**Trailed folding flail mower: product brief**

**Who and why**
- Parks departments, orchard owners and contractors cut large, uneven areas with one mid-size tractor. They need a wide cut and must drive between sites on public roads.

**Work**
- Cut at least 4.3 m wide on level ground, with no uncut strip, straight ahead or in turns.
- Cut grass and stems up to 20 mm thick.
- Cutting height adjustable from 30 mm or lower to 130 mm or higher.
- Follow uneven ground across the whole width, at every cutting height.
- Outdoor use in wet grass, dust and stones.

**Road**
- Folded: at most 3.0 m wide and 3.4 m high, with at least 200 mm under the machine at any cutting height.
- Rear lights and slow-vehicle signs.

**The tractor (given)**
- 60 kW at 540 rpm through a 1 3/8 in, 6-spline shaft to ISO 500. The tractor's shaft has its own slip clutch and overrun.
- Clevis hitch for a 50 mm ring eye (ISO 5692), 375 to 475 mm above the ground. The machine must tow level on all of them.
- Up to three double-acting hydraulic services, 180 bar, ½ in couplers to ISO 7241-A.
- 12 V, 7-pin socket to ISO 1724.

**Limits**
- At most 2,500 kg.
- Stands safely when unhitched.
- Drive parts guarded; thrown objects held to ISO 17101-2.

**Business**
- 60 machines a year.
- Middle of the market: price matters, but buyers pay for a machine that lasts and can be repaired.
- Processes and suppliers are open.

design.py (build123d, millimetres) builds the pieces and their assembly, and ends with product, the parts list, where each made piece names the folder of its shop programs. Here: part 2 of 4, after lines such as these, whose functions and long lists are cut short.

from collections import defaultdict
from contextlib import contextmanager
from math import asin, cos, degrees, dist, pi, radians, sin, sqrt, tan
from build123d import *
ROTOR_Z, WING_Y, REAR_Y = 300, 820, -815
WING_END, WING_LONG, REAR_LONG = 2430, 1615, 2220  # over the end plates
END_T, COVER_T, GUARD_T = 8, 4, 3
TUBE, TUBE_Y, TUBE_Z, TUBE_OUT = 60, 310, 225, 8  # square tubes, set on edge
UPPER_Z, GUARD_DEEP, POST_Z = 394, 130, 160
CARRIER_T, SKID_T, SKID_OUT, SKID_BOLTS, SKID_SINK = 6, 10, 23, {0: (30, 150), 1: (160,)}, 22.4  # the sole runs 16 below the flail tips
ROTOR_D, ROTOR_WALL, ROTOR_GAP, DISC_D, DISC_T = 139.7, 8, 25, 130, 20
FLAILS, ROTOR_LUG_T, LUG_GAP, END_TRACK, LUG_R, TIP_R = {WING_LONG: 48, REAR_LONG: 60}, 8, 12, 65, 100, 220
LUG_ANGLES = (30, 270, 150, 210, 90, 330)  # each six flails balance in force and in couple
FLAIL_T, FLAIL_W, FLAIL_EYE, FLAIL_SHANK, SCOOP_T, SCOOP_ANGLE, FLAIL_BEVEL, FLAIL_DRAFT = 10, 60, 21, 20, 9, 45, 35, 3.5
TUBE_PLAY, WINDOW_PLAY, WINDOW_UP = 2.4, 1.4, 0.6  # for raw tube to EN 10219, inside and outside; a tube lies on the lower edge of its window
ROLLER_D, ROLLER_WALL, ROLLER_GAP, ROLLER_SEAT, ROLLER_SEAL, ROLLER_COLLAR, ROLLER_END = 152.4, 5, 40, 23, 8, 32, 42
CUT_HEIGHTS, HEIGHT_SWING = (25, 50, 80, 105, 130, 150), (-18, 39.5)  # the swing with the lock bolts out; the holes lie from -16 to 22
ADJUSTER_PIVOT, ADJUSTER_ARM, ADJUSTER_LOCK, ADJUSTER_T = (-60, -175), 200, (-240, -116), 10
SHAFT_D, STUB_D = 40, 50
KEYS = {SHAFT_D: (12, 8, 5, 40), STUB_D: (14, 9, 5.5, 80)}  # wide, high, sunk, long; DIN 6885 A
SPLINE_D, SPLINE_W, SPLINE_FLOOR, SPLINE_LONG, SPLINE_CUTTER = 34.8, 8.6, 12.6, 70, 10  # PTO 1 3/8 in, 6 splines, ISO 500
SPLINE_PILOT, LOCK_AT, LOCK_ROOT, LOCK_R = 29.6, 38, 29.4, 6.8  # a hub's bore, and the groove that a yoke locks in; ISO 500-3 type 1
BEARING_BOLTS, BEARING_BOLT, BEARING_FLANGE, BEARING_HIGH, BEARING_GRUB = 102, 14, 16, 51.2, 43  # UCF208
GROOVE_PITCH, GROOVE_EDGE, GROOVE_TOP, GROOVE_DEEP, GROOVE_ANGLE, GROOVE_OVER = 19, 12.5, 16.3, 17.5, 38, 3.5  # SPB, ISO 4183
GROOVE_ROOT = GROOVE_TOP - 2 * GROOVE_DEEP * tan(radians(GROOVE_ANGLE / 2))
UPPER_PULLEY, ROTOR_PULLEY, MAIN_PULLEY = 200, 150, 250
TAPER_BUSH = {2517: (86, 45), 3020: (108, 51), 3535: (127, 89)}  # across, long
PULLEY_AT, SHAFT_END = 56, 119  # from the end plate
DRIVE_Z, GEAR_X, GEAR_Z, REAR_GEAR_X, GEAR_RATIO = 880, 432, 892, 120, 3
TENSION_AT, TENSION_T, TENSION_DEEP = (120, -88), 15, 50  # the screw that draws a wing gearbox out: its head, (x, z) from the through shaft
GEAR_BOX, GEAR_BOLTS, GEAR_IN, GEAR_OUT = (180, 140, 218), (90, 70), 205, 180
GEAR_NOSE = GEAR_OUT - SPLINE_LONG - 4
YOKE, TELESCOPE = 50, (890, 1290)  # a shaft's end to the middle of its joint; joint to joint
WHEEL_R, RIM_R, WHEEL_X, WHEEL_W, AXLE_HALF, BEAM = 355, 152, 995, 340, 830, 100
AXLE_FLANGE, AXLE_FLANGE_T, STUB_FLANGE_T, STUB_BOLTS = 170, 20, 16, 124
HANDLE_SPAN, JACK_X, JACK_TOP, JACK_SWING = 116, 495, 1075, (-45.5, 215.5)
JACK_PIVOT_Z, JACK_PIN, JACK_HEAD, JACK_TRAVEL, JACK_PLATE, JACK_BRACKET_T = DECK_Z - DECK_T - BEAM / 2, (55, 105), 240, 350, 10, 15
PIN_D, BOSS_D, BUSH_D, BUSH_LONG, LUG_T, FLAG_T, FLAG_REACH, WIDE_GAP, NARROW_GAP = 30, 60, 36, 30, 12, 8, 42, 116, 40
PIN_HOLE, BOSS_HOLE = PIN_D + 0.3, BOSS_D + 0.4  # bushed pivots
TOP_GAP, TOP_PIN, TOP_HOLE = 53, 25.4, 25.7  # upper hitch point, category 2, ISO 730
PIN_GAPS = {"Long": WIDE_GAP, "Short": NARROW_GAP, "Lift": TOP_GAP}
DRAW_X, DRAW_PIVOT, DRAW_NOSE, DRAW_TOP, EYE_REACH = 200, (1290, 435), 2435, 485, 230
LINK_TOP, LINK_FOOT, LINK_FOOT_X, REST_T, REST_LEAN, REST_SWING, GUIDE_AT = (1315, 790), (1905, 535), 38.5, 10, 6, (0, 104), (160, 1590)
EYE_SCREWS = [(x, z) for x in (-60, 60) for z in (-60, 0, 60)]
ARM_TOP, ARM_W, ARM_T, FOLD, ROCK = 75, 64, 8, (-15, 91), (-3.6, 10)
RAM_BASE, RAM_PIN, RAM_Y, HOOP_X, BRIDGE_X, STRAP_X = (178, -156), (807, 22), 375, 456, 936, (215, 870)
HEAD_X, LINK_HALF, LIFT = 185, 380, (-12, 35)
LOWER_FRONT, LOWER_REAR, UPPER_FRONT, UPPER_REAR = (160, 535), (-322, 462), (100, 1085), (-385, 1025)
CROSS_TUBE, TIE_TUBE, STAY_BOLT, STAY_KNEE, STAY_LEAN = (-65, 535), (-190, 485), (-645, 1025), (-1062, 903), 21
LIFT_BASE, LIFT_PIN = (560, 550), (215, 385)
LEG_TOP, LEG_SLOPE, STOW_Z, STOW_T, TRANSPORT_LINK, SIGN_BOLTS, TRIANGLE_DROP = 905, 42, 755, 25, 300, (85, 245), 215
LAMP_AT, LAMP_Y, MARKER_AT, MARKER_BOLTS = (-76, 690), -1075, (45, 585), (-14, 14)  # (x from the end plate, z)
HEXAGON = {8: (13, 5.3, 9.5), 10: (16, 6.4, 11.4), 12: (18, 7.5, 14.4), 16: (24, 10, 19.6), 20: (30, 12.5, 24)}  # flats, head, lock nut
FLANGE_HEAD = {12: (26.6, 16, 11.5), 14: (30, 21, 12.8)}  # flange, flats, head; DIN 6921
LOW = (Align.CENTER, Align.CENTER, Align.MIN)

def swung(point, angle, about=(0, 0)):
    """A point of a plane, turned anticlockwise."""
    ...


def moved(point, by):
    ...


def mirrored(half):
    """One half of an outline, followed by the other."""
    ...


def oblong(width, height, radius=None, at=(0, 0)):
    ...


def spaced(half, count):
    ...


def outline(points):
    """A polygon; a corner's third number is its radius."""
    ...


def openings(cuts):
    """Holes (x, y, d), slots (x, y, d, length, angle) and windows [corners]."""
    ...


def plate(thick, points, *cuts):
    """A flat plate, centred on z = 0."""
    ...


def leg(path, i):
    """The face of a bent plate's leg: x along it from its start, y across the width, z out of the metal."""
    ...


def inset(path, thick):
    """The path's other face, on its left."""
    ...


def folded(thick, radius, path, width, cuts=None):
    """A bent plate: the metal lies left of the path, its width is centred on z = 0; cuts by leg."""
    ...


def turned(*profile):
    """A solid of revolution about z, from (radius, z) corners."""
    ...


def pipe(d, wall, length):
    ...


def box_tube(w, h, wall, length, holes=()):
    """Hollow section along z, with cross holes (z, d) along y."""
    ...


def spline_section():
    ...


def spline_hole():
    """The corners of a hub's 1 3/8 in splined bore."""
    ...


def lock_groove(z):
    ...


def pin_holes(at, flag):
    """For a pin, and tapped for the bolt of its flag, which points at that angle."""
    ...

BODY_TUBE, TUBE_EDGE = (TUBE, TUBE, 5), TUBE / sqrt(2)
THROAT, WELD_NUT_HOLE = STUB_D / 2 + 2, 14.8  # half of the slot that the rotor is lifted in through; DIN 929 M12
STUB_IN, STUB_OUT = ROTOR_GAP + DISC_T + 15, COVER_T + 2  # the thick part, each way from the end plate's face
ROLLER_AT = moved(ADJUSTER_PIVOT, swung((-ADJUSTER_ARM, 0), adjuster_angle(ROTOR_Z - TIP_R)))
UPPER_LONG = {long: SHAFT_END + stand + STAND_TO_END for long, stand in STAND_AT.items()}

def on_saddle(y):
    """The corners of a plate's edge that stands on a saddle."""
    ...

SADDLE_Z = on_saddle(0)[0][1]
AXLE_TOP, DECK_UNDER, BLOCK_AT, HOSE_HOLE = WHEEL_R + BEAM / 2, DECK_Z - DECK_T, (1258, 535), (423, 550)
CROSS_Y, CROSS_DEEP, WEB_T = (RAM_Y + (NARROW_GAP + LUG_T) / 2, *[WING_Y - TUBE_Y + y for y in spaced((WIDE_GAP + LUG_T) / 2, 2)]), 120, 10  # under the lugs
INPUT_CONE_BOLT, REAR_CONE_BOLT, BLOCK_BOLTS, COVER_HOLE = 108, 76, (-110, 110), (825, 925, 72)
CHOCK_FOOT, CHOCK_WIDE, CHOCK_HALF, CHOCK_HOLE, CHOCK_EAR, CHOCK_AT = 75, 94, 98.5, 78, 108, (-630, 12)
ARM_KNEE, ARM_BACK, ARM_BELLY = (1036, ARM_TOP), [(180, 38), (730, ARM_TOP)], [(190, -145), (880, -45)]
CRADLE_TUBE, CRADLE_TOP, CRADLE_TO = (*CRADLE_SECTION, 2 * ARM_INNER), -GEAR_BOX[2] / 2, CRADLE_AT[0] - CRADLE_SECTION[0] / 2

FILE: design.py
def make_tension_lug():
    z = TENSION_AT[1]
    return plate(TENSION_T, mirrored([(40, CRADLE_TOP), (22, z + 22, 10)]), (0, z, 13.5))


JOINT_COVER_X = 196


def make_joint_cover():
    return folded(GUARD_T, 4, mirrored([(105, -73), (105, 62), (52, 107)]), HOOP_X - 5 - JOINT_COVER_X, {2: [(52, 0, 6, 36, 0)]})


def ram_ear_path(y, crease=RAM_PIN[0] + 58):
    """In plan: x from the arm pivot, y from the ram; it runs on at 45 degrees to the beam."""
    reach = WING_Y - TUBE_Y - ARM_W / 2 - RAM_Y - y - LUG_T / sqrt(2)
    return [(RAM_PIN[0] - 60, y), (crease, y), (crease + reach, y + reach)]


OUTER_EAR, INNER_EAR = ram_ear_path(-NARROW_GAP / 2 - LUG_T), ram_ear_path(NARROW_GAP / 2)
EAR_HIGH = 2 * (ARM_TOP - ARM_T - RAM_PIN[1])


def make_outer_ram_ear():
    return folded(LUG_T, 20, OUTER_EAR, EAR_HIGH, {0: pin_holes((60, 0), 180)})


def make_inner_ram_ear():
    return folded(LUG_T, 20, INNER_EAR, EAR_HIGH, {0: [(60, 0, PIN_HOLE)]})


def make_ram_ear_lid():
    beam = WING_Y - TUBE_Y - ARM_W / 2 - RAM_Y
    return plate(ARM_T, [(*moved(OUTER_EAR[0], (20, 0)), 8), (*OUTER_EAR[1], 32), OUTER_EAR[2], (OUTER_EAR[2][0], beam), (ARM_BACK[1][0] + 10, beam)])


STRAP_Z = ARM_TOP + 18


def make_strap_lug():
    return plate(10, oblong(56, 120, 27, (0, -32)), (0, 0, 17.5))


# ---------------------------------------------------------------- rear linkage
FRONT_TUBE_Y, CROSS_D, TIE_D = REAR_Y + TUBE_Y, 114.3, 48.3
LEG_RUN = LINK_HALF - (NARROW_GAP + TOP_GAP) / 2 - 2 * LUG_T
LEG_LONG, HEAD_TUBE_LONG = LEG_RUN / cos(radians(LEG_SLOPE)), TOP_GAP + 2 * LUG_T + 6
CROSS_PIPE, TIE_PIPE = (CROSS_D, 6, 2 * LINK_HALF + 26), (TIE_D, 4, 2 * LINK_HALF + 26)
LEG_SECTION, STAY_T, STAY_FOOT, HEAD_TUBE = (60, 80, 5), 8, 63, (FRONT_TUBE_Y - 10, 995)
STAY = [moved(STAY_KNEE, swung((0, -315), -STAY_LEAN)), STAY_KNEE, (-705, 1036)]


def tube_window(at, d):
    return *moved(at, (0, WINDOW_UP)), d + WINDOW_PLAY


def make_lower_link():
    return plate(20, [(205, 490, 40), (205, 578, 40), (-70, 618, 150), (-376, 508, 45), (-372, 404, 45), (-60, 455, 150)],
                 (*LOWER_FRONT, BOSS_HOLE), (*LOWER_REAR, BOSS_HOLE), tube_window(CROSS_TUBE, CROSS_D), tube_window(TIE_TUBE, TIE_D))


def make_cross_tube():
    return pipe(*CROSS_PIPE)


def make_tie_tube():
    return pipe(*TIE_PIPE)


def make_lift_lever():
    return plate(LUG_T, [(-225, 570, 28), (-205, 635, 25), (-50, 620, 80), (158, 552, 60), (255, 400, 35), (245, 342, 30), (185, 342, 30), (95, 470, 50), (-110, 457, 60)],
                 tube_window(CROSS_TUBE, CROSS_D), *pin_holes(LIFT_PIN, 90), (-185, 597, TOP_HOLE))


def make_head_plate():
    return plate(LUG_T, [(-690, 1068, 35), (-340, 1072, 35), (-340, 945, 35), (-440, 945, 30), (-455, 850, 12), (-555, 850, 12), (-580, 975, 30), (-690, 985, 35)],
                 (*STAY_BOLT, 20.5), (*UPPER_REAR, TOP_HOLE), (UPPER_REAR[0], UPPER_REAR[1] - 50, TOP_HOLE), oblong(TUBE + WINDOW_PLAY, TUBE + WINDOW_PLAY, 10, moved(HEAD_TUBE, (0, WINDOW_UP))))


def make_head_tube():
    return box_tube(*BODY_TUBE, HEAD_TUBE_LONG)


def make_headstock_leg():
    with BuildPart() as tube:
        add(box_tube(*LEG_SECTION, LEG_LONG + 100))
        for s in (-1, 1):
            split(bisect_by=Plane((0, 0, s * LEG_LONG / 2), z_dir=(s * sin(radians(LEG_SLOPE)), 0, s * cos(radians(LEG_SLOPE)))), keep=Keep.BOTTOM)
    return tube.part


FOOT_TOP = 690


def make_foot_plate():
    return plate(LUG_T, [(-568, SADDLE_Z), *on_saddle(FRONT_TUBE_Y), (-398, SADDLE_Z), (-385, 418, 35), (-278, 418, 38), (-278, 520, 60), (-370, FOOT_TOP, 40), (-568, FOOT_TOP, 15)],
                 *pin_holes(LOWER_REAR, 90))


def make_stow_lug():
    return plate(STOW_T, mirrored([(32, FOOT_TOP - STOW_Z), (32, 32, 30)]), (0, 0, 26))


def make_stay_web():
    """Its foot stiffens both ears of the saddle."""
    heel, toe = [(REAR_Y - TUBE_Y + y, SADDLE_Z) for y in spaced(STAY_FOOT, 2)]
    return plate(STAY_T, [(*STAY_KNEE, 14), STAY[0], heel, *on_saddle(REAR_Y - TUBE_Y), toe, (-1010, 850, 80), (-675, 985, 30), (-608, 985, 30), (-608, 1072, 25), STAY[2]],
                 (*STAY_BOLT, 20.5))


def make_stay_cap():
    return folded(STAY_T, 14, STAY, 70, {0: [(dist(*STAY[:2]) - s, 0, 8) for s in SIGN_BOLTS]})


DISC_AT = (-1095, 1050)
DISC_POST = [(DISC_AT[0], DISC_AT[1] + 50), (DISC_AT[0], 965), tuple(leg(STAY, 1).from_local_coords((14, 0, -STAY_T)))[:2]]


def make_disc_post():
    return folded(6, 8, DISC_POST, 50, {0: [(s, 0, 9) for s in (20, 80)]})


# ---------------------------------------------------------------- bought parts
def hexagon(flats, high, z=0):
    with BuildPart() as part:
        with BuildSketch(Plane.XY.offset(z)):
            RegularPolygon(flats / 2, 6, major_radius=False)
        extrude(amount=high)
    return part.part


def make_bolt(d, length):
    with BuildPart() as bolt:
        add(hexagon(*HEXAGON[d][:2]))
        Cylinder(d / 2, length, align=LOW, rotation=(180, 0, 0))
    return bolt.part


def make_nut(d):
    flats, _, high = HEXAGON[d]
    with BuildPart() as nut:
        add(hexagon(flats, 0.75 * high))
        Cylinder(0.45 * flats, high, align=LOW)
        Hole(d / 2)
    return nut.part


def plain_nut(d, flats, high, z=0):
    with BuildPart() as nut:
        add(hexagon(flats, high, z))
        Hole(d / 2)
    return nut.part


def make_flange_bolt(d, length):
    flange, flats, high = FLANGE_HEAD[d]
    with BuildPart() as bolt:
        add([turned((0, -length), (d / 2, -length), (d / 2, 0), (flange / 2, 0), (flange / 2, 2), (0, 4)), hexagon(flats, high - 1, 1)])
    return bolt.part


def make_flange_nut():
    with BuildPart() as nut:
        add([turned((7, 0), (15, 0), (15, 2), (7, 4)), plain_nut(14, 21, 15, 1)])
    return nut.part


def make_wheel_nut():
    """Its cone seats in the rim, whose face is z = 0."""
    with BuildPart() as nut:
        add([turned((8, -4), (12, 0), (8, 0)), plain_nut(16, 24, 14)])
    return nut.part


def make_skid_screw():
    with BuildPart() as screw:
        add(turned((0, -30), (5, -30), (5, 5 - SKID_SINK / 2), (SKID_SINK / 2, 0), (0, 0)))
        add(hexagon(6, 3.8, -3.8), mode=Mode.SUBTRACT)
    return screw.part


def make_eye_screw():
    with BuildPart() as screw:
        add(turned((0, -45), (8, -45), (8, 0), (12, 0), (12, 16), (0, 16)))
        add(hexagon(14, 9, 7.2), mode=Mode.SUBTRACT)
    return screw.part


def make_grub_screw(d, length):
    with BuildPart() as screw:
        Cylinder(d / 2, length, align=LOW, rotation=(180, 0, 0))
        add(hexagon(d / 2, 3, -3), mode=Mode.SUBTRACT)
    return screw.part


def make_grease_nipple():
    with BuildPart() as nipple:
        add([hexagon(7, 3), turned((0, -6), (3, -6), (3, 3), (2.2, 6), (3.25, 8), (2, 11), (0, 11))])
    return nipple.part


def make_flail_bolt():
    """Its shoulder is z = 0, and its head stands just off the lug, so the nut can't pinch the flail."""
    shank = LUG_GAP + ROTOR_LUG_T + 0.5
    with BuildPart() as bolt:
        add([turned((0, -25), (6, -25), (6, 0), (FLAIL_SHANK / 2, 0), (FLAIL_SHANK / 2, shank), (0, shank)), hexagon(27, 8, shank)])
    return bolt.part


def make_key(d):
    wide, high, _, long = KEYS[d]
    with BuildPart() as part:
        with BuildSketch():
            SlotOverall(long, wide)
        extrude(amount=high / 2, both=True)
    return part.part


def make_bush():
    return pipe(BUSH_D + 0.06, (BUSH_D - PIN_D) / 2 - 0.07, BUSH_LONG)

def make_weld_nut():
    with BuildPart() as nut:
        add([plain_nut(12, 19, 10), turned((6, -0.8), (WELD_NUT_HOLE / 2 - 0.05, -0.8), (WELD_NUT_HOLE / 2 - 0.05, 0), (6, 0))])
    return nut.part


def make_lock_bolt():
    with BuildPart() as bolt:
        add([turned((0, -30), (6, -30), (6, 0), (13, 0), (13, 2), (0, 4)), hexagon(17, 10, 1)])
    return bolt.part


def make_guard_sleeve():
    """From the gearbox's nose to 55 over the shaft's shield."""
    contour = [(48, 0), (48, 78), (88, 104), (88, 175)]
    return turned(*contour, *inset(contour, 3)[::-1])


def make_cover_plug():
    r = COVER_HOLE[2] / 2
    return turned((0, 0), (r - 1.7, 0), (r - 1.7, -10), (r - 0.8, -10), (r + 0.6, -GUARD_T - 0.2), (r - 0.2, -GUARD_T - 0.2), (r - 0.2, 0), (r + 3, 0), (r + 3, 2), (0, 2))


def make_grommet():
    return turned((23, -WEB_T - 3), (28, -WEB_T - 3), (28, 0), (33, 0), (33, 3), (23, 3))


def make_bearing_housing():  # sizes of UCF208
    with BuildPart() as housing:
        add(Pos(Z=BEARING_FLANGE / 2) * plate(BEARING_FLANGE, oblong(130, 130, 14), *[(*p, BEARING_BOLT + 2) for p in oblong(BEARING_BOLTS, BEARING_BOLTS)]))
        add(turned((0, BEARING_FLANGE), (50, BEARING_FLANGE), (46, 36), (0, 36)))
        add(turned((0, 0), (28, 0), (28, 10), (26, 10), (26, 17), (32, 17), (32, 25), (26, 25), (26, 36), (0, 36)), mode=Mode.SUBTRACT)
    return housing.part


def make_bearing_insert():
    with BuildPart() as insert:
        add(turned((20, 2), (25.95, 2), (25.95, 17.05), (31.95, 17.05), (31.95, 24.95), (25.95, 24.95), (25.95, BEARING_HIGH), (20, BEARING_HIGH)))
        with Locations((0, 0, BEARING_GRUB)):
            Cylinder(4, 30, align=LOW, rotation=(0, 90, 0), mode=Mode.SUBTRACT)
    return insert.part


def make_roller_bearing_outer():
    return turned((26.8, 0), (36, 0), (36, ROLLER_SEAT), (26.8, ROLLER_SEAT), (26.8, 12), (31, 12), (31, 5), (26.8, 5))


def make_roller_bearing_inner():
    return turned((17.5, 0), (26.75, 0), (26.75, 5.05), (30.95, 5.05), (30.95, 11.95), (26.75, 11.95), (26.75, ROLLER_SEAT), (17.5, ROLLER_SEAT))


def make_roller_seal():
    return turned((22.5, 0), (25, 0), (27, 5), (34, 5), (34, 0), (36, 0), (36, ROLLER_SEAL), (22.5, ROLLER_SEAL))


def rim_width(grooves):
    return 2 * GROOVE_EDGE + GROOVE_PITCH * (grooves - 1)


def pulley(d, grooves, bush, bore):
    """The rim stands on z = 0, and its taper bush, drawn tight and as one with it, is flush with that face."""
    r, wide, half, root, (across, long) = d / 2 + GROOVE_OVER, rim_width(grooves), GROOVE_TOP / 2, GROOVE_ROOT / 2, TAPER_BUSH[bush]
    rim = [(r - deep, GROOVE_EDGE + GROOVE_PITCH * i + z) for i in range(grooves) for deep, z in ((0, -half), (GROOVE_DEEP, -root), (GROOVE_DEEP, root), (0, half))]
    with BuildPart() as part:
        add(turned((0, 0), (across / 2 - 1, 0), (across / 2, 1), (across / 2 + 1, 0), (r, 0), *rim, (r, wide), (r - 25, wide), (r - 25, long), (0, long)))
        with BuildSketch():
            add(openings([*bore, oblong(across / 2, 2, at=(-across / 4, 0))]))
        extrude(amount=wide, mode=Mode.SUBTRACT)
        with Locations((0, across / 2, 0), (0, -across / 2, 0)):
            Cylinder(6, 6, align=LOW, mode=Mode.SUBTRACT)  # the two screws that draw it in
    return part.part


def keyed_bore(d):
    wide, high, sunk, _ = KEYS[d]
    top = d / 2 + high - sunk + 0.3
    return [(0, 0, d), oblong(top, wide, at=(top / 2, 0))]


def make_upper_pulley():
    return pulley(UPPER_PULLEY, 3, 2517, keyed_bore(SHAFT_D))


def make_rotor_pulley():
    return pulley(ROTOR_PULLEY, 3, 2517, keyed_bore(SHAFT_D))


def make_input_pulley():
    return pulley(MAIN_PULLEY, 6, 3535, keyed_bore(STUB_D))


def make_output_pulley():
    return pulley(MAIN_PULLEY, 3, 3020, [spline_hole()])


def belt(d1, d2, centres):
    """Three joined V-belts: the first pulley at the origin, the second along x, its rim from z = 0."""
    flank, half = tan(radians(GROOVE_ANGLE / 2)), GROOVE_TOP / 2
    ribs = [(-deep, GROOVE_EDGE + GROOVE_PITCH * i + s * (half - deep * flank)) for i in range(3) for s, deep in ((-1, -1), (-1, 12), (1, 12), (1, -1))]
    section = [*ribs, (3, ribs[-1][1]), (3, ribs[0][1])]
    a, r1, r2 = degrees(asin((d1 - d2) / 2 / centres)), d1 / 2 + GROOVE_OVER, d2 / 2 + GROOVE_OVER
    with BuildPart() as part:
        for x, r, start, wrap in ((0, r1, 90 - a, 180 + 2 * a), (centres, r2, a - 90, 180 - 2 * a)):
            with BuildSketch(Plane((x, 0, 0), swung((1, 0), start), swung((0, -1), start))) as across_belt:
                add(outline([(r + u, z) for u, z in section]))
            end = across_belt.sketch.faces()[0]
            revolve(axis=Axis((x, 0, 0), (0, 0, 1)), revolution_arc=wrap)
            extrude(end, amount=centres * cos(radians(a)), dir=swung((0, -1), start))
    return part.part


def make_rotor_belt():
    return belt(UPPER_PULLEY, ROTOR_PULLEY, UPPER_Z)


def make_main_belt():
    return belt(MAIN_PULLEY, MAIN_PULLEY, dist((0, DRIVE_Z), (GEAR_X, GEAR_Z)))


def make_gearbox():
    """The through shaft lies along y, the output along x."""
    with BuildPart() as box:
        Box(*GEAR_BOX)
        chamfer(box.edges().filter_by(Axis.Y), 5)
        Cylinder(60, GEAR_BOX[1] + 12, rotation=(90, 0, 0))
        Cylinder(45, GEAR_NOSE, align=LOW, rotation=(0, 90, 0))
        Cylinder(82, 110, rotation=(90, 0, 0), mode=Mode.SUBTRACT)
        Cylinder(20.05, 200, rotation=(90, 0, 0), mode=Mode.SUBTRACT)
        Cylinder(20.05, 200, align=LOW, rotation=(0, 90, 0), mode=Mode.SUBTRACT)
        with Locations(*[(x, y, -GEAR_BOX[2] / 2) for x, y in oblong(*GEAR_BOLTS)]):
            Cylinder(6, 26, align=LOW, mode=Mode.SUBTRACT)
        with Locations(*[(0, y, z) for y in spaced(GEAR_BOX[1] / 2, 2) for z in spaced(REAR_CONE_BOLT + 14, 2)]):
            Cylinder(4, 40, rotation=(90, 0, 0), mode=Mode.SUBTRACT)
        with Locations((GEAR_BOX[0] / 2, 0, TENSION_AT[1])):
            Cylinder(6, TENSION_DEEP, align=LOW, rotation=(0, -90, 0), mode=Mode.SUBTRACT)
    return box.part


def bevel_gear(teeth, mate, phase, module=4):
    """Teeth that run toward the origin, on a body above it."""
    r, h = teeth * module / 2, mate * module / 2
    cone = sqrt(r * r + h * h)
    flank = [(-1.3, 0.98), (-0.4, 0.86), (0.3, 0.58), (0.9, 0.26)]  # height and half thickness, in modules
    tooth = [Vector(r + u * module * h / cone, s * w * module, h - u * module * r / cone) for s, side in ((1, flank), (-1, flank[::-1])) for u, w in side]
    root = (r - 1.2 * module * h / cone, h + 1.2 * module * r / cone)
    with BuildPart() as gear:
        add(turned((0, 0.75 * root[1]), (0.75 * root[0], 0.75 * root[1]), root, (root[0] - 2, root[1] + 5), (0, root[1] + 5)))
        one = Solid.make_loft([Wire.make_polygon([p * k for p in tooth]) for k in (0.76, 0.99)], ruled=True)
        with PolarLocations(0, teeth, phase):
            add(one)
    return gear.part


def make_gearbox_input():
    with BuildPart() as part:
        with BuildSketch():
            add(spline_section())
        extrude(amount=GEAR_IN, both=True)
        add([lock_groove(z) for z in spaced(GEAR_IN - LOCK_AT, 2)], mode=Mode.SUBTRACT)
        Cylinder(20, GEAR_BOX[1] + 16)
        add(Rot(180, 0, 0) * bevel_gear(12 * GEAR_RATIO, 12, 0))
    return part.part


def make_gearbox_output():
    with BuildPart() as part:
        with BuildSketch(Plane.XY.offset(GEAR_OUT)):
            add(spline_section())
        extrude(amount=-SPLINE_LONG)
        add(lock_groove(GEAR_OUT - LOCK_AT), mode=Mode.SUBTRACT)
        add(turned((0, 75), (20, 75), (20, GEAR_OUT - SPLINE_LONG), (0, GEAR_OUT - SPLINE_LONG)))
        add(bevel_gear(12, 12 * GEAR_RATIO, 15))
    return part.part


def make_shaft_cap():
    with BuildPart() as cap:
        add(turned((24, 0), (58, 0), (58, 5), (36, 7), (29, 14), (27, 136, 6), (0, 136), (0, 133), (24, 133)))
        with PolarLocations(47, 4, 45):
            add(hexagon(10, 6, 4))  # the heads of its screws, drawn as one with it
    return cap.part


def sleeve(d, z0, z1):
    """A hub with a splined bore."""
    with BuildPart() as part:
        with BuildSketch(Plane.XY.offset(z0)):
            Circle(d / 2)
            add(outline(spline_hole()), mode=Mode.SUBTRACT)
        extrude(amount=z1 - z0)
    return part.part


def fork():
    """The cross turns about x at the origin; the fork's root is at z = YOKE."""
    with BuildPart() as part:
        add(Plane.YZ * plate(84, [(-22, -22, 21), (22, -22, 21), (22, YOKE), (-22, YOKE)], (0, 0, 22.1)))
        Box(60, 60, 2 * YOKE - 8, mode=Mode.SUBTRACT)
    return part.part


def make_yoke():
    with BuildPart() as yoke:
        add([fork(), sleeve(58, YOKE, YOKE + SPLINE_LONG - 2)])
    return yoke.part


def make_cross():
    with BuildPart() as cross:
        for turn in ((0, 90, 0), (90, 0, 0)):
            Cylinder(11, 84, rotation=turn)
            Cylinder(13, 59.8, rotation=turn)
    return cross.part


CROSS_SHAFT = REAR_LONG / 2 + SHAFT_END - UPPER_LONG[REAR_LONG] - REAR_GEAR_X - GEAR_OUT - 2 * YOKE  # joint to joint


def make_cross_shaft():
    """Its two joints bend alike, 4 degrees at most, as the belt is set."""
    with BuildPart() as part:  # drawn straight, as one piece
        add(turned((0, YOKE), (25, YOKE), (25, CROSS_SHAFT - YOKE), (0, CROSS_SHAFT - YOKE)))
        with Locations(Location(), Pos(Z=CROSS_SHAFT) * Rot(Y=180)):
            add([Rot(Z=90) * fork(), Rot(Y=180) * make_yoke()])
            for turn in ((0, 90, 0), (90, 0, 0)):
                Cylinder(12, 82, rotation=turn)
    return part.part


def shaft_half(skirt, bell, radius, *tube):
    """Its shield ends in a ribbed bell, whose skirt reaches back over the joint and 50 into the fixed guard."""
    ribs = [(r, bell - 88 + 16 * i + z) for i in range(5) for r, z in ((65 - i, 0), (65 - i, 8), (59 - i, 12))]
    with BuildPart() as half:
        add([fork(), turned((0, YOKE), (62, YOKE), (70, -skirt), (73, -skirt), (65, YOKE), *ribs, (42, bell), (radius, bell), *tube)])
    return half.part


OUTER_TUBE = 36, (36, 690), (32.1, 690), (32.1, 60), (0, 60)


def make_wing_outer_half():
    return shaft_half(20, 310, *OUTER_TUBE)


def make_rear_outer_half():
    return shaft_half(20, 200, *OUTER_TUBE)


def make_inner_half():
    return shaft_half(42, 200, 32, (32, 830), (0, 830))


def guard_cone(bore, bolts, contour):
    with BuildPart() as cone:
        add(turned((bore / 2, 0), *contour, *inset(contour, 4)[:0:-1], (contour[0][0] - 4, 4), (bore / 2, 4)))
        with Locations(*[(x, 0, 4) for x in spaced(bolts, 2)]):
            Hole(4.5, 4)
    return cone.part


def make_input_cone():
    with BuildPart() as cone:
        add(guard_cone(186, INPUT_CONE_BOLT, [(125, 0), (125, 140), (145, 175), (145, 250), (148, 256), (148, 345)]))
        for start, arc, low, high, radius in ((-80, 70, 185, 245, 150), (-52, 14, 215, 275, 156)):  # the greasing hatch and its catch
            with BuildSketch(Plane.XZ.rotated((0, 0, start))):
                add(outline([(144.5, low), (radius, low), (radius, high), (144.5, high)]))
            revolve(axis=Axis.Z, revolution_arc=arc)
    return cone.part


def make_rear_cone():
    return guard_cone(124, REAR_CONE_BOLT + 14, [(105, 0), (105, 108), *[(r, 118 + 26 * i + z) for i in range(3) for r, z in ((112, 0), (112, 10), (105, 18))], (105, 198)])


def wing_ram(angle):
    return dist(RAM_BASE, swung(RAM_PIN, angle))


def lift_ram(angle):
    return dist(LIFT_BASE, swung(LIFT_PIN, -angle, LOWER_FRONT))


WING_RAM, LIFT_RAM = [wing_ram(a) for a in FOLD], [lift_ram(a) for a in LIFT]  # closed and open, from pin to pin
RAM_NECK, RAM_FLOOR, RAM_PISTON, ELBOW_OUT, ELBOW_LONG = 55, 75, 50, 50, 24


def ram_eye(gap):
    return Plane.YZ * plate(gap - 2, [(-32, -30, 28), (32, -30, 28), (24, RAM_NECK), (-24, RAM_NECK)], (0, 0, PIN_D + 0.2))


def ram_ports(closed, out):
    return RAM_FLOOR + 8, RAM_FLOOR + RAM_PISTON + out - closed - 8


def ram_barrel(gap, closed, out):
    """Bore 63: the ram lies along z, the pin along x; elbows on the +x side turn the hoses toward the base."""
    gland, front = RAM_FLOOR + RAM_PISTON + out - closed, closed - 75
    with BuildPart() as barrel:
        add([ram_eye(gap), turned((0, RAM_NECK), (37.5, RAM_NECK), (37.5, front - 30), (41, front - 30), (41, front), (17.55, front), (17.55, gland), (31.5, gland), (31.5, RAM_FLOOR), (0, RAM_FLOOR))])
        with Locations(*[(33, 0, z) for z in ram_ports(closed, out)]):
            Cylinder(12, ELBOW_OUT - 23, align=LOW, rotation=(0, 90, 0))
            Cylinder(4, 2 * (ELBOW_OUT - 33), rotation=(0, 90, 0), mode=Mode.SUBTRACT)
        with Locations(*[(ELBOW_OUT, 0, z + 3) for z in ram_ports(closed, out)]):
            Cylinder(8, ELBOW_LONG + 3, align=LOW, rotation=(180, 0, 0))
            Cylinder(3.5, ELBOW_LONG + 3, align=LOW, rotation=(180, 0, 0), mode=Mode.SUBTRACT)
    return barrel.part


def ram_rod(gap, closed):
    tail = closed - RAM_FLOOR
    with BuildPart() as rod:
        add([ram_eye(gap), turned((0, RAM_NECK), (17.5, RAM_NECK), (17.5, tail - RAM_PISTON), (31.45, tail - RAM_PISTON), (31.45, tail), (0, tail))])
    return rod.part


def make_wing_ram():
    return ram_barrel(NARROW_GAP, *WING_RAM)


def make_wing_ram_rod():
    return ram_rod(NARROW_GAP, WING_RAM[0])


def make_lift_ram():
    return ram_barrel(TOP_GAP, *LIFT_RAM)


def make_lift_ram_rod():
    return ram_rod(TOP_GAP, LIFT_RAM[0])


def threaded_link(length, pin, gap, skew=0, tommy=0):
    """Along z, with a ball eye at each end whose pin lies along x, turned by skew."""
    with BuildPart() as link:
        add(turned((0, 22), (11, 22), (11, 80), (16, 80), (20, 115), (20, length - 115), (16, length - 80), (11, length - 80), (11, length - 22), (0, length - 22)))
        add(hexagon(36, 10, 70))
        with Locations((0, 0, 0), (0, 0, length)):
            Cylinder(29, 22, rotation=(0, 90, 0))
            Cylinder(pin / 2 + 5, gap - 2, rotation=(0, 90 + skew, 0))
            Cylinder(pin / 2 + 0.15, gap + 20, rotation=(0, 90 + skew, 0), mode=Mode.SUBTRACT)
        if tommy:
            with Locations((0, 0, length / 2)):
                Cylinder(5, tommy, rotation=(0, 90, 0))
    return link.part


DRAW_LINK = Vector(DRAW_X, *LINK_TOP) - Vector(LINK_FOOT_X, *LINK_FOOT)


def make_drawbar_link():
    return threaded_link(DRAW_LINK.length, PIN_D, NARROW_GAP, -degrees(asin(DRAW_LINK.X / DRAW_LINK.length)))


def make_top_link():
    return threaded_link(dist(UPPER_FRONT, UPPER_REAR), TOP_PIN, TOP_GAP, tommy=220)


def make_transport_link():
    return threaded_link(TRANSPORT_LINK, TOP_PIN, TOP_GAP)


LINCH_AT = 4.3  # the cross hole, beyond the grip


def hitch_pin(d, grip, head):
    with BuildPart() as pin:
        add(turned((0, -grip - 13), (d / 2 - 2, -grip - 13), (d / 2, -grip - 11), (d / 2, 0), (d / 2 + 5, 0), (d / 2 + 5, 8), *head))
        with Locations((0, 0, -grip - LINCH_AT)):
            Cylinder(4.1, d, rotation=(0, 90, 0), mode=Mode.SUBTRACT)
    return pin.part


def make_top_link_pin():  # category 2, ISO 730
    return hitch_pin(TOP_PIN, TOP_GAP + 2 * LUG_T, [(0, 8)])


def make_chock_pin():
    return hitch_pin(20, 2 * CHOCK_HALF, [(0, 8)])


def make_jack_pin():
    return turned((0, -40), (8, -40), (10, -37), (10, 0), (15, 0), (15, 8), (10, 8), (10, 150, 4), (0, 150))  # the sprung ball at its tip is left out


JACK_FOOT, JACK_STUD = JACK_TOP - JACK_PIVOT_Z, JACK_BRACKET_T + BEAM + 30


def make_jack_tube():
    """As stowed, head down: the origin is on the back of its swivel plate, whose stud points to -y."""
    middle, mouth = JACK_PLATE + 30, JACK_FOOT - 5
    with BuildPart() as jack:  # its screw is left out, and the crank is drawn as one with the head
        add(Pos(0, middle, (mouth - JACK_HEAD) / 2) * plate(mouth + JACK_HEAD, oblong(60, 60, 8)))
        for side, low, high in ((52, 90 - JACK_HEAD, JACK_TRAVEL + 110 - JACK_HEAD), (50.2, 0, mouth)):
            add(Pos(0, middle, (low + high) / 2) * plate(high - low, oblong(side, side, 5)), mode=Mode.SUBTRACT)
        add(Plane.XZ.offset(-JACK_PLATE / 2) * plate(JACK_PLATE, oblong(2 * JACK_PIN[0] + 44, 2 * JACK_PIN[1] + 44, 22), *[(*p, 20.5) for p in oblong(2 * JACK_PIN[0], 2 * JACK_PIN[1])]))
        Cylinder(10, JACK_STUD, align=LOW, rotation=(90, 0, 0))
        with Locations((0, middle + 30, 45 - JACK_HEAD)):
            Cylinder(8, 25, align=LOW, rotation=(-90, 0, 0))
            add(Pos(0, 20, 70) * Rot(X=90) * plate(10, oblong(24, 164, 11)))
            add(Pos(0, 25, 140) * Rot(X=-90) * turned((0, 0), (11, 0), (11, 80, 6), (0, 80)))
    return jack.part


def make_jack_leg():
    middle, low = JACK_PLATE + 30, 90 - JACK_HEAD
    with BuildPart() as jack:
        add(Pos(0, middle, (low + JACK_FOOT) / 2) * plate(JACK_FOOT - low, oblong(50, 50, 5)))
        add(Pos(0, middle, low + 10) * plate(20, oblong(51.8, 51.8, 5)))
        add(Pos(0, middle, JACK_FOOT) * Rot(X=90) * folded(5, 6, mirrored([(-82, -14), (-56, 0)]), 130, {1: [(56, 0, 10)]}))
    return jack.part


def make_linch_pin():
    """The shank lies along x, in the cross hole; the ring lies beyond the pin's end."""
    with BuildPart() as pin:
        Cylinder(4, 42, rotation=(0, 90, 0))
        with Locations((21, 0, -5)):
            Box(12, 12, 18)
        with Locations((0, 0, -11)):
            Torus(21, 1.7)
    return pin.part


def make_tyre():  # the tread's blocks are square
    half, rows, blocks = WHEEL_W / 2, 8, 48
    crown = [(WHEEL_R - 30 * (z / half) ** 2, z) for z in spaced(half - 14, rows + 1)]
    tread = [(r - deep, z + w) for r, z in crown[1:-1] for deep, w in ((0, -3), (8, -3), (8, 3), (0, 3))]
    wall = [(RIM_R, half - 22), (RIM_R + 40, half, 60), (WHEEL_R - 57, half, 60)]
    with BuildPart() as tyre:
        add(turned(*[(r, -z, *radius) for r, z, *radius in wall], crown[0], *tread, crown[-1], *wall[::-1]))
        sipes = [Rot(Z=360 * (i + j % 2 / 2) / blocks) * Pos(min(r0, r1) + 14, 0, (z0 + z1) / 2) for j, ((r0, z0), (r1, z1)) in enumerate(zip(crown, crown[1:])) for i in range(blocks)]
        with Locations(*sipes):
            Box(36, 8, crown[1][1] - crown[0][1], mode=Mode.SUBTRACT)
    return tyre.part


WHEEL_STUDS, RIM_DISC = [swung((70, 0), 72 * i) for i in range(5)], 8


def make_rim():
    half, inside, lip = WHEEL_W / 2 - 22, RIM_R - 7, RIM_R + 11
    with BuildPart() as rim:
        add(turned((47.2, 0), (inside - 8, 0), (inside, -20), (inside, -half - 4), (lip, -half - 12), (lip, -half - 7), (RIM_R, -half), (RIM_R, half), (lip, half + 7),
                   (lip, half + 12), (inside, half + 4), (inside, 60), (inside - 18, 50), (inside - 23, RIM_DISC), (47.2, RIM_DISC)))
        with Locations(*[(*p, RIM_DISC) for p in WHEEL_STUDS]):
            CounterSinkHole(8.5, 12, RIM_DISC, 90)
    return rim.part


def make_hub():
    with BuildPart() as hub:
        add(turned((25.05, -80), (52, -80), (55, -14), (95, -14), (95, 0), (47, 0), (47, 30), (32, 34), (30, 62, 10), (0, 62), (0, 20), (29, 20), (29, 5), (25.05, 5)))
        with Locations(*WHEEL_STUDS):
            Cylinder(8, 32, align=LOW)
    return hub.part


def make_stub_axle():
    seat = AXLE_HALF + AXLE_FLANGE_T - WHEEL_X
    with BuildPart() as stub:
        add(turned((0, seat), (35, seat), (35, -80.1), (25, -80.1), (25, 5.1), (28.5, 5.1), (28.5, 15), (0, 15)))
        add(Pos(Z=seat + STUB_FLANGE_T / 2) * plate(STUB_FLANGE_T, oblong(AXLE_FLANGE, AXLE_FLANGE, 20), *[(*p, 17) for p in oblong(STUB_BOLTS, STUB_BOLTS)]))
    return stub.part

def make_towing_eye():
    """Flange on z = 0; the ring's bore of 50 lies along y."""
    with BuildPart() as eye:
        add(Pos(Z=10) * plate(20, oblong(160, 160, 20), *[(*p, 17.5) for p in EYE_SCREWS]))
        for z, w, h in ((20, 76, 70), (EYE_REACH - 50, 52, 36)):
            with BuildSketch(Plane.XY.offset(z)):
                RectangleRounded(w, h, 12)
        loft()
        add(Pos(Z=EYE_REACH) * Rot(90, 0, 0) * turned((25, -20, 8), (62, -20, 16), (62, 20, 16), (25, 20, 8)))
    return eye.part


def make_wear_pad():
    return turned((22, -28), (58, -28), (58, -20), (25, -20), (25, 8), (22, 8))


def make_handle():
    with BuildPart() as handle:
        half = HANDLE_SPAN / 2
        add(Plane.XZ * plate(20, mirrored([(half + 10, 0), (half + 10, 52, 18)]) + mirrored([(10 - half, 0), (10 - half, 36, 8)])))
        with Locations((-half, 0), (half, 0)):
            Cylinder(4, 22, align=LOW, mode=Mode.SUBTRACT)
    return handle.part


def make_tube_plug():
    with BuildPart() as plug:
        add([Pos(Z=2) * plate(4, oblong(TUBE, TUBE, 10)), Pos(Z=-7) * plate(14, oblong(TUBE - 10, TUBE - 10, 5))])
    return plug.part


def make_chock():
    with BuildPart() as chock:
        add(plate(CHOCK_WIDE, [(0, 0), (CHOCK_FOOT, 0), (CHOCK_FOOT, 120, 120), (125, 205), (125, 222), (0, 222)],
                  [(14, 102, 3), (58, 102, 3), (60, 130, 3), (100, 205, 3), (14, 205, 3)], (CHOCK_FOOT / 2, CHOCK_HOLE, 21)))
        fillet(chock.edges().filter_by(Axis.X).group_by(Axis.Y)[0], 5)
    return chock.part


def tapped_block(shape, holes):
    """A bought part that stands on z = 0 and has M8 inserts there."""
    with BuildPart() as part:
        add(shape)
        with Locations(*holes):
            Cylinder(4, 16, align=LOW, mode=Mode.SUBTRACT)
    return part.part


LAMP = mirrored([(85, -88, 30), (125, 10, 90), (60, 100, 60)])


def make_lamp():
    return tapped_block(Pos(Z=10) * plate(20, LAMP), [(-30, 0), (30, 0)])


def make_lamp_lens():
    with BuildPart() as lens:
        add([Pos(Z=22) * plate(4, [(0.94 * x, 0.94 * y, 0.94 * r) for x, y, r in LAMP]), Pos(Z=26) * plate(4, mirrored([(0, 78, 6), (78, -72, 6)]))])
    return lens.part


def make_marker_stalk():
    return plate(24, [(-25, -28, 6), (20, -28, 6), (32, 4, 10), (55, 8), (55, 32), (25, 28), (-25, 28, 6)], *[(0, y, 9) for y in MARKER_BOLTS])


def make_marker_lens():
    return Pos(Y=22) * Rot(X=90) * plate(34, [(55, -18, 6), (118, -32, 22), (118, 32, 22), (55, 18, 6)])


def make_triangle():
    corners = [swung((x, -125), a) for a in (0, 120, 240) for x in (-168, 168)]
    return Pos(Z=1.5) * plate(3, [(*p, 6) for p in corners], *[(0, TRIANGLE_DROP - s, 9) for s in SIGN_BOLTS])


def make_speed_disc():
    return tapped_block(turned((0, 0), (45, 0), (45, 15), (100, 15), (100, 18), (0, 18)), [(0, -30), (0, 30)])


def make_strap():
    span = STRAP_X[1] - STRAP_X[0]
    return Pos(Z=-2) * plate(4, oblong(span + 60, 50, 20, (span / 2, 0)), (0, 0, 17), (span, 0, 17))


def make_ratchet():
    with BuildPart() as ratchet:  # the strap is wound on its spool, and is drawn straight through
        add(Pos(Z=-19) * plate(42, [(215, 55, 5), (255, 55), (335, 28, 20), (405, 58, 20), (455, 28), (510, 28), (510, -28), (215, -28)], (405, 22, 16), oblong(60, 30, 4, (470, 0))))
        add(make_strap(), mode=Mode.SUBTRACT)
    return ratchet.part


COUPLERS = [45 * i - 137 for i in range(7)]


def make_coupler_block():
    """Six couplers ISO 7241-A and a 7-pin socket ISO 1724 look along z; hoses and cables enter from behind."""
    with BuildPart() as block:
        add(Pos(Z=15) * plate(30, oblong(322, 100, 6, (0, 20)), *[(x, 50, 9) for x in BLOCK_BOLTS]))
        for x in COUPLERS:
            with Locations((x, 0, 0)):
                Cylinder(22 if x == COUPLERS[-1] else 15, 75, align=LOW)
                Cylinder(4, 75, align=LOW, mode=Mode.SUBTRACT)
    return block.part


# ---------------------------------------------------------------- where each copy stands, what holds it and how it goes in
X, Y, Z = Vector(1, 0, 0), Vector(0, 1, 0), Vector(0, 0, 1)
SIDES = {1: "right", -1: "left"}
places, bodies, order, open_steps = defaultdict(list), {"frame": []}, [], []
joins, joints, stops, loops, couples, cables = [], [], [], [], [], []
couplers = iter(Vector(-COUPLERS[i], *BLOCK_AT) for i in (1, 0, 4, 5, 3, 2, 6))


def across(x, y=0, z=0):
    """The place of a plate that is drawn in (y, z)."""
    return Location(Plane((x, y, z), Y, X))


def along(y, side=1, x=0, z=0):
    """The place of a plate that is drawn in (x, z); side -1 turns it to the left."""
    return Location(Plane((side * x, y, z), side * X, -side * Y))


def axis(at, way, x_way=None):
    return Location(Plane(origin=Vector(at), x_dir=x_way, z_dir=way))


def copy(body, name, place):
    places[name].append(place)
    bodies.setdefault(body, []).append(f"{name}-{len(places[name])}")
    return bodies[body][-1]


def step(names, way=Z, travel=300, **how):
    if isinstance(way, list):
        how["path"] = way
    elif way is not None:
        how |= {"from": way.normalized(), "travel": travel}
    (open_steps[-1] if open_steps else order).append({"put": list(names), **how})
    return names


def fit(body, name, where, way=Z, travel=300, **held):
    """One step: copies of a piece go to their places, and are joined (weld=[...]) to what is there."""
    names = [copy(body, name, place) for place in (where if isinstance(where, list) else [where])]
    joins.extend([a, b, kind] for kind, others in held.items() for a in names for b in others)
    return step(names, way, travel)


def unit(parts, way=Z, travel=300):
    """One step: the (body, name, place) parts of a bought unit."""
    return step([copy(*part) for part in parts], way, travel)


@contextmanager
def group(name, way=Z, travel=300):
    open_steps.append([])
    yield
    order.append({"group": name, "steps": open_steps.pop()})
    step(["@" + name], way, travel)


def bolted(body, d, length, points, way, grip=None, aside=None):
    """Bolts whose heads bear at the points and look along way, with lock nuts if a grip is given."""
    # Bolts in tapped holes and grub screws are set with threadlocker, which isn't listed as a join
    fit(body, f"Bolt M{d}x{length}", [axis(p, way) for p in points], [way * (length + 5), aside] if aside else way, length + 5)
    if grip:
        fit(body, f"Nut M{d}", [axis(p - way * grip, -way) for p in points], -way, 30)


def cable(d, *through):
    # Hoses, grease lines and leads are tied to the frame, and slack where they cross a pivot; the ties are left out
    cables.append({"d": d, "finish": "black rubber", "through": list(through)})


def joint(name, on, at, way, kind="hinge", **more):
    joints.append({"name": name, "type": kind, "on": on, "moves": name, "at": at, "axis": way, **more})


def boss(body, size, at, way, weld):
    """A pivot boss, centred at a point; returns the steps that press its bushes in."""
    gap = PIN_GAPS[size]
    tube = fit(body, f"{size} boss", axis(at - way * (gap / 2 - 1), way), way, gap, weld=weld)
    seats = [(way * s * (gap / 2 - 1 - BUSH_LONG / 2), way * s) for s in (-1, 1)] if size == "Long" else [(way * 0, way)]
    return lambda: [fit(body, "Bush", axis(at + offset, side), side, 50, press=tube) for offset, side in seats]


def pinned(body, size, at, way, flag):
    """A flagged pin through two lugs, from the side that way looks to."""
    face = PIN_GAPS[size] / 2 + LUG_T
    with group(f"pin {len(places['Pin flag']) + 1}", way, 2 * face + 10):
        pin = fit(body, f"{size} pin", axis(at - way * (face + 4), way), None)
        fit(body, "Pin flag", axis(at + way * (face + FLAG_T / 2), way, flag), way, 30, weld=pin)
    bolted(body, 10, 20, [at + way * (face + FLAG_T) + flag * FLAG_REACH], way)


def linch_pinned(body, name, head, way, grip, across_pin):
    """A hitch pin, free to turn in its holes, and the linch pin whose ring clips over its end."""
    own = f"hitch pin {len(places['Linch pin']) + 1}"
    pin = fit(own, name, axis(head, way, across_pin), way, grip + 20)
    fit(own, "Linch pin", axis(head - way * (grip + LINCH_AT), way, across_pin), across_pin, 60, clamp=pin)  # the sprung ring is drawn shut, as one with its shank
    joint(own, body, head - way * grip / 2, way)
    return own


def bearing_corners(centre, way):
    return [Plane(centre, Z, way).from_local_coords(p) for p in oblong(BEARING_BOLTS, BEARING_BOLTS)]


def bearing_bolts(body, length, back, way):
    """Put through a wall from its back, for a bearing that looks along way."""
    fit(body, f"Flange bolt M14x{length}", [axis(p, -way) for p in bearing_corners(back, way)], -way, length + 5)


def bearing(body, turning, face, way, aside=None):
    """A flanged bearing over bolts that stand ready; returns the step that locks it to its shaft."""
    place = axis(face, way, Z)
    unit([(body, "Bearing housing", place), (turning, "Bearing insert", place)], [way * 45, aside] if aside else way, 150)
    fit(body, "Flange nut M14", [axis(p + way * BEARING_FLANGE, way) for p in bearing_corners(face, way)], way, 30)
    return lambda: fit(turning, "Grub screw M8x6", axis(face + way * BEARING_GRUB + Z * (SHAFT_D / 2 + 6), Z), Z, 20)


def key(body, name, d, at, side, along_shaft):
    _, high, sunk, _ = KEYS[d]
    fit(body, name, axis(at + side * (d / 2 - sunk + high / 2), side, along_shaft), side, 30)


def handle(body, at):
    fit(body, "Handle", Pos(at), Z, 100)
    bolted(body, 8, 20, [at + X * x - Z * GUARD_T for x in spaced(HANDLE_SPAN / 2, 2)], -Z)


def gearbox(body, name, at, side):
    """With the cap on the rear end of its through shaft; returns its parts."""
    parts = unit([(body, "Gearbox", Pos(at) * Rot(Z=90 - 90 * side)), (f"{name} gear in", "Gearbox input", axis(at, side * Y, side * X)),
                  (f"{name} gear out", "Gearbox output", axis(at, side * X, Y)), (body, "Shaft cap", axis(at - Y * (GEAR_BOX[1] / 2 + 6), -Y))])
    joint(f"{name} gear in", body, at, Y)
    joint(f"{name} gear out", body, at, X)
    couples.append({"follows": f"{name} gear out", "drive": f"{name} gear in", "ratio": GEAR_RATIO, "between": parts[2:0:-1]})
    return parts


def jointed_shaft(name, kind, first, start, last, end, way, ears, shaft_copy, path):
    """A telescopic shaft with a universal joint at each end, pushed on to the splines at its start."""
    cross_a, outer, inner, cross_b = (f"{name} {part}" for part in ("first cross", "outer half", "inner half", "last cross"))
    d = (end - start).normalized()
    m = ears.cross(d).normalized()
    parts = unit([(first, "Yoke", axis(start, -way, ears)), (cross_a, "Cross", axis(start, ears.cross(m), ears)), (outer, f"{kind} outer half", axis(start, d, m)),
                  (inner, "Inner half", axis(end, -d, m)), (cross_b, "Cross", axis(end, ears.cross(m), ears)), (last, "Yoke", axis(end, way, ears))], path, 100)
    joins.append([parts[0], shaft_copy, "clamp"])  # each yoke's cross bolt lies in the shaft's groove and draws its slit hub shut, and is left out
    joint(cross_a, first, start, ears)
    joint(outer, cross_a, start, m)
    joint(inner, outer, start, d, "slide", range=[length - (end - start).length for length in TELESCOPE])
    joint(cross_b, inner, end, m)
    loops.extend({"between": [cross_b, last], "at": end + ears * s * 36, "axis": ears} for s in (-1, 1))
    return parts[-1]


def ram(name, piece, base, pin, moves, way, lengths, comes_from):
    """Between its pins, with two hoses to the coupler block; its stroke stops the move."""
    # Oil that the tractor's valve or the ram's lock tap shuts in holds it; in work both are open and it floats
    d, now = (pin - base).normalized(), (pin - base).length
    barrel, rod = unit([(f"{name} ram", piece, axis(base, d, way)), (f"{name} rod", piece + " rod", axis(pin, -d, way))], comes_from, 200)
    joint(f"{name} ram", "frame", base, way)
    joint(f"{name} rod", f"{name} ram", base, d, "slide", range=[length - now for length in lengths], holds_by=[rod, barrel], after=at_rest(f"{name} rod"))
    stops.extend({"joint": f"{name} rod", "at": length - now, "between": [rod, barrel]} for length in lengths)
    loops.append({"between": [f"{name} rod", moves], "at": pin, "axis": way})
    for i, z in enumerate(ram_ports(*lengths)):
        route = [[f"{name} ram", base + d * (z - ELBOW_LONG) + way * ELBOW_OUT, -d], [f"{name} ram", base + d * 80 + way * (ELBOW_OUT + 22), -d]][:i + 1]
        side = base.X / abs(base.X)
        if piece == "Wing ram":
            route.append(["frame", Vector(side * GEAR_X, HOSE_HOLE[0], HOSE_HOLE[1] + 9 - 18 * i), -side * X])
        cable(14, *route, ["frame", Vector(side * (245 + 16 * i), 720, 545 - 18 * (piece == "Wing ram")), Y], ["frame", next(couplers), Y])


def rotor(name, kind, long, at, out):
    """Each flail swings on its bolt's hardened shank between two lugs, and its edge overlaps the next one's."""
    # Too long for the lathe, so the journals are finished first, and the welding jig holds them by their centre holes and the tube in V-blocks
    # It is then straightened between those centres and balanced to G16 with its flails on, for which there is no step
    centre = at(-long / 2)
    tube = fit(name, f"{kind} rotor tube", axis(centre, X), None)
    for way, stub in ((-out, "Idle stub"), (out, "Drive stub")):
        disc = fit(name, "Rotor disc", axis(centre + way * (long / 2 - ROTOR_GAP - DISC_T / 2), X), way, 60, weld=tube)
        shaft_copy = fit(name, stub, axis(centre + way * (long / 2 - STUB_IN), way, Z), way, 100, weld=disc)
    tracks = [centre + X * x for x in spaced(long / 2 - END_TRACK, FLAILS[long])]
    rows = [(Vector(0, *swung((1, 0), angle)), tracks[i::len(LUG_ANGLES)]) for i, angle in enumerate(LUG_ANGLES)]
    for radial, row in rows:
        for piece, x in zip(("Rotor lug", "Shank lug"), spaced((LUG_GAP + ROTOR_LUG_T) / 2, 2)):
            fit(name, piece, [axis(p + X * x, X, radial) for p in row], radial, 100, weld=tube)
    for radial, row in rows:
        eyes, flails = [p + radial * LUG_R for p in row], []
        for eye in eyes:
            flail = f"flail {len(places['Flail']) + 1}"
            flails.append(copy(flail, "Flail", axis(eye, -radial, X)))
            joint(flail, name, eye, X, slack=True, holds_by="load")
        step(flails, radial, 60)
        fit(name, "Flail bolt", [axis(p - X * LUG_GAP / 2, X) for p in eyes], X, 50)
        fit(name, "Flail nut", [axis(p - X * (LUG_GAP / 2 + ROTOR_LUG_T), -X) for p in eyes], -X, 25)
    return shaft_copy


def roller(body, name, kind, long, at, out):
    """Its two adjusters swing about their pivot bolts; each lock bolt goes through the hole of one cut height."""
    centre, spins, height = at(-long / 2, *ROLLER_AT), f"{name} roller", f"{name} height"
    with group(spins, -Z, 200):
        tube = fit(spins, f"{kind} roller tube", axis(centre, X), None)
        ends = {s: fit(spins, "Roller end", axis(centre + s * X * (long / 2 - ROLLER_GAP - ROLLER_END), s * X), s * X, 60, weld=tube) for s in (-1, 1)}
        for s, end in ends.items():
            place = axis(centre + s * X * (long / 2 - ROLLER_GAP - ROLLER_SEAL - ROLLER_SEAT), s * X)
            outer, _ = unit([(spins, "Roller bearing outer", place), (height, "Roller bearing inner", place)], s * X, 40)
            joins.append([outer, *end, "press"])
            fit(spins, "Roller seal", place * Pos(Z=ROLLER_SEAT), s * X, 40, press=end)
            fit(height, "Roller stub", place, s * X, 40)
    locks = {}
    for end, u, way in (("drive", 0, out), ("idle", -long, -out)):
        lock, head = f"{name} {end} lock", at(u, *ADJUSTER_LOCK) + way * ADJUSTER_T
        adjuster = fit(height, "Roller adjuster", across((at(u) + way * ADJUSTER_T / 2).X, at(u).Y, ROTOR_Z), way, 100)
        fit(height, "Roller washer", axis(at(u, *ROLLER_AT) + way * (ADJUSTER_T + 3), X), way, 50)
        bolted(height, 16, 45, [at(u, *ROLLER_AT) + way * (ADJUSTER_T + 6)], way)
        bolted(body, 16, 40, [at(u, *ADJUSTER_PIVOT) - way * END_T], -way, END_T + ADJUSTER_T + 0.2)
        bolt = fit(lock, "Lock bolt", axis(head, way), way, 35)
        locks[lock] = 360 * 32 / 1.75
        joint(lock, body, head - way * (ADJUSTER_T + END_T + 5), way, "screw", pitch=1.75, range=[0, locks[lock]], comes_out=True)
    joint(height, body, at(0, *ADJUSTER_PIVOT), X, range=HEIGHT_SWING, after=locks, holds_by=bolt + adjuster)
    joint(spins, height, centre, X)
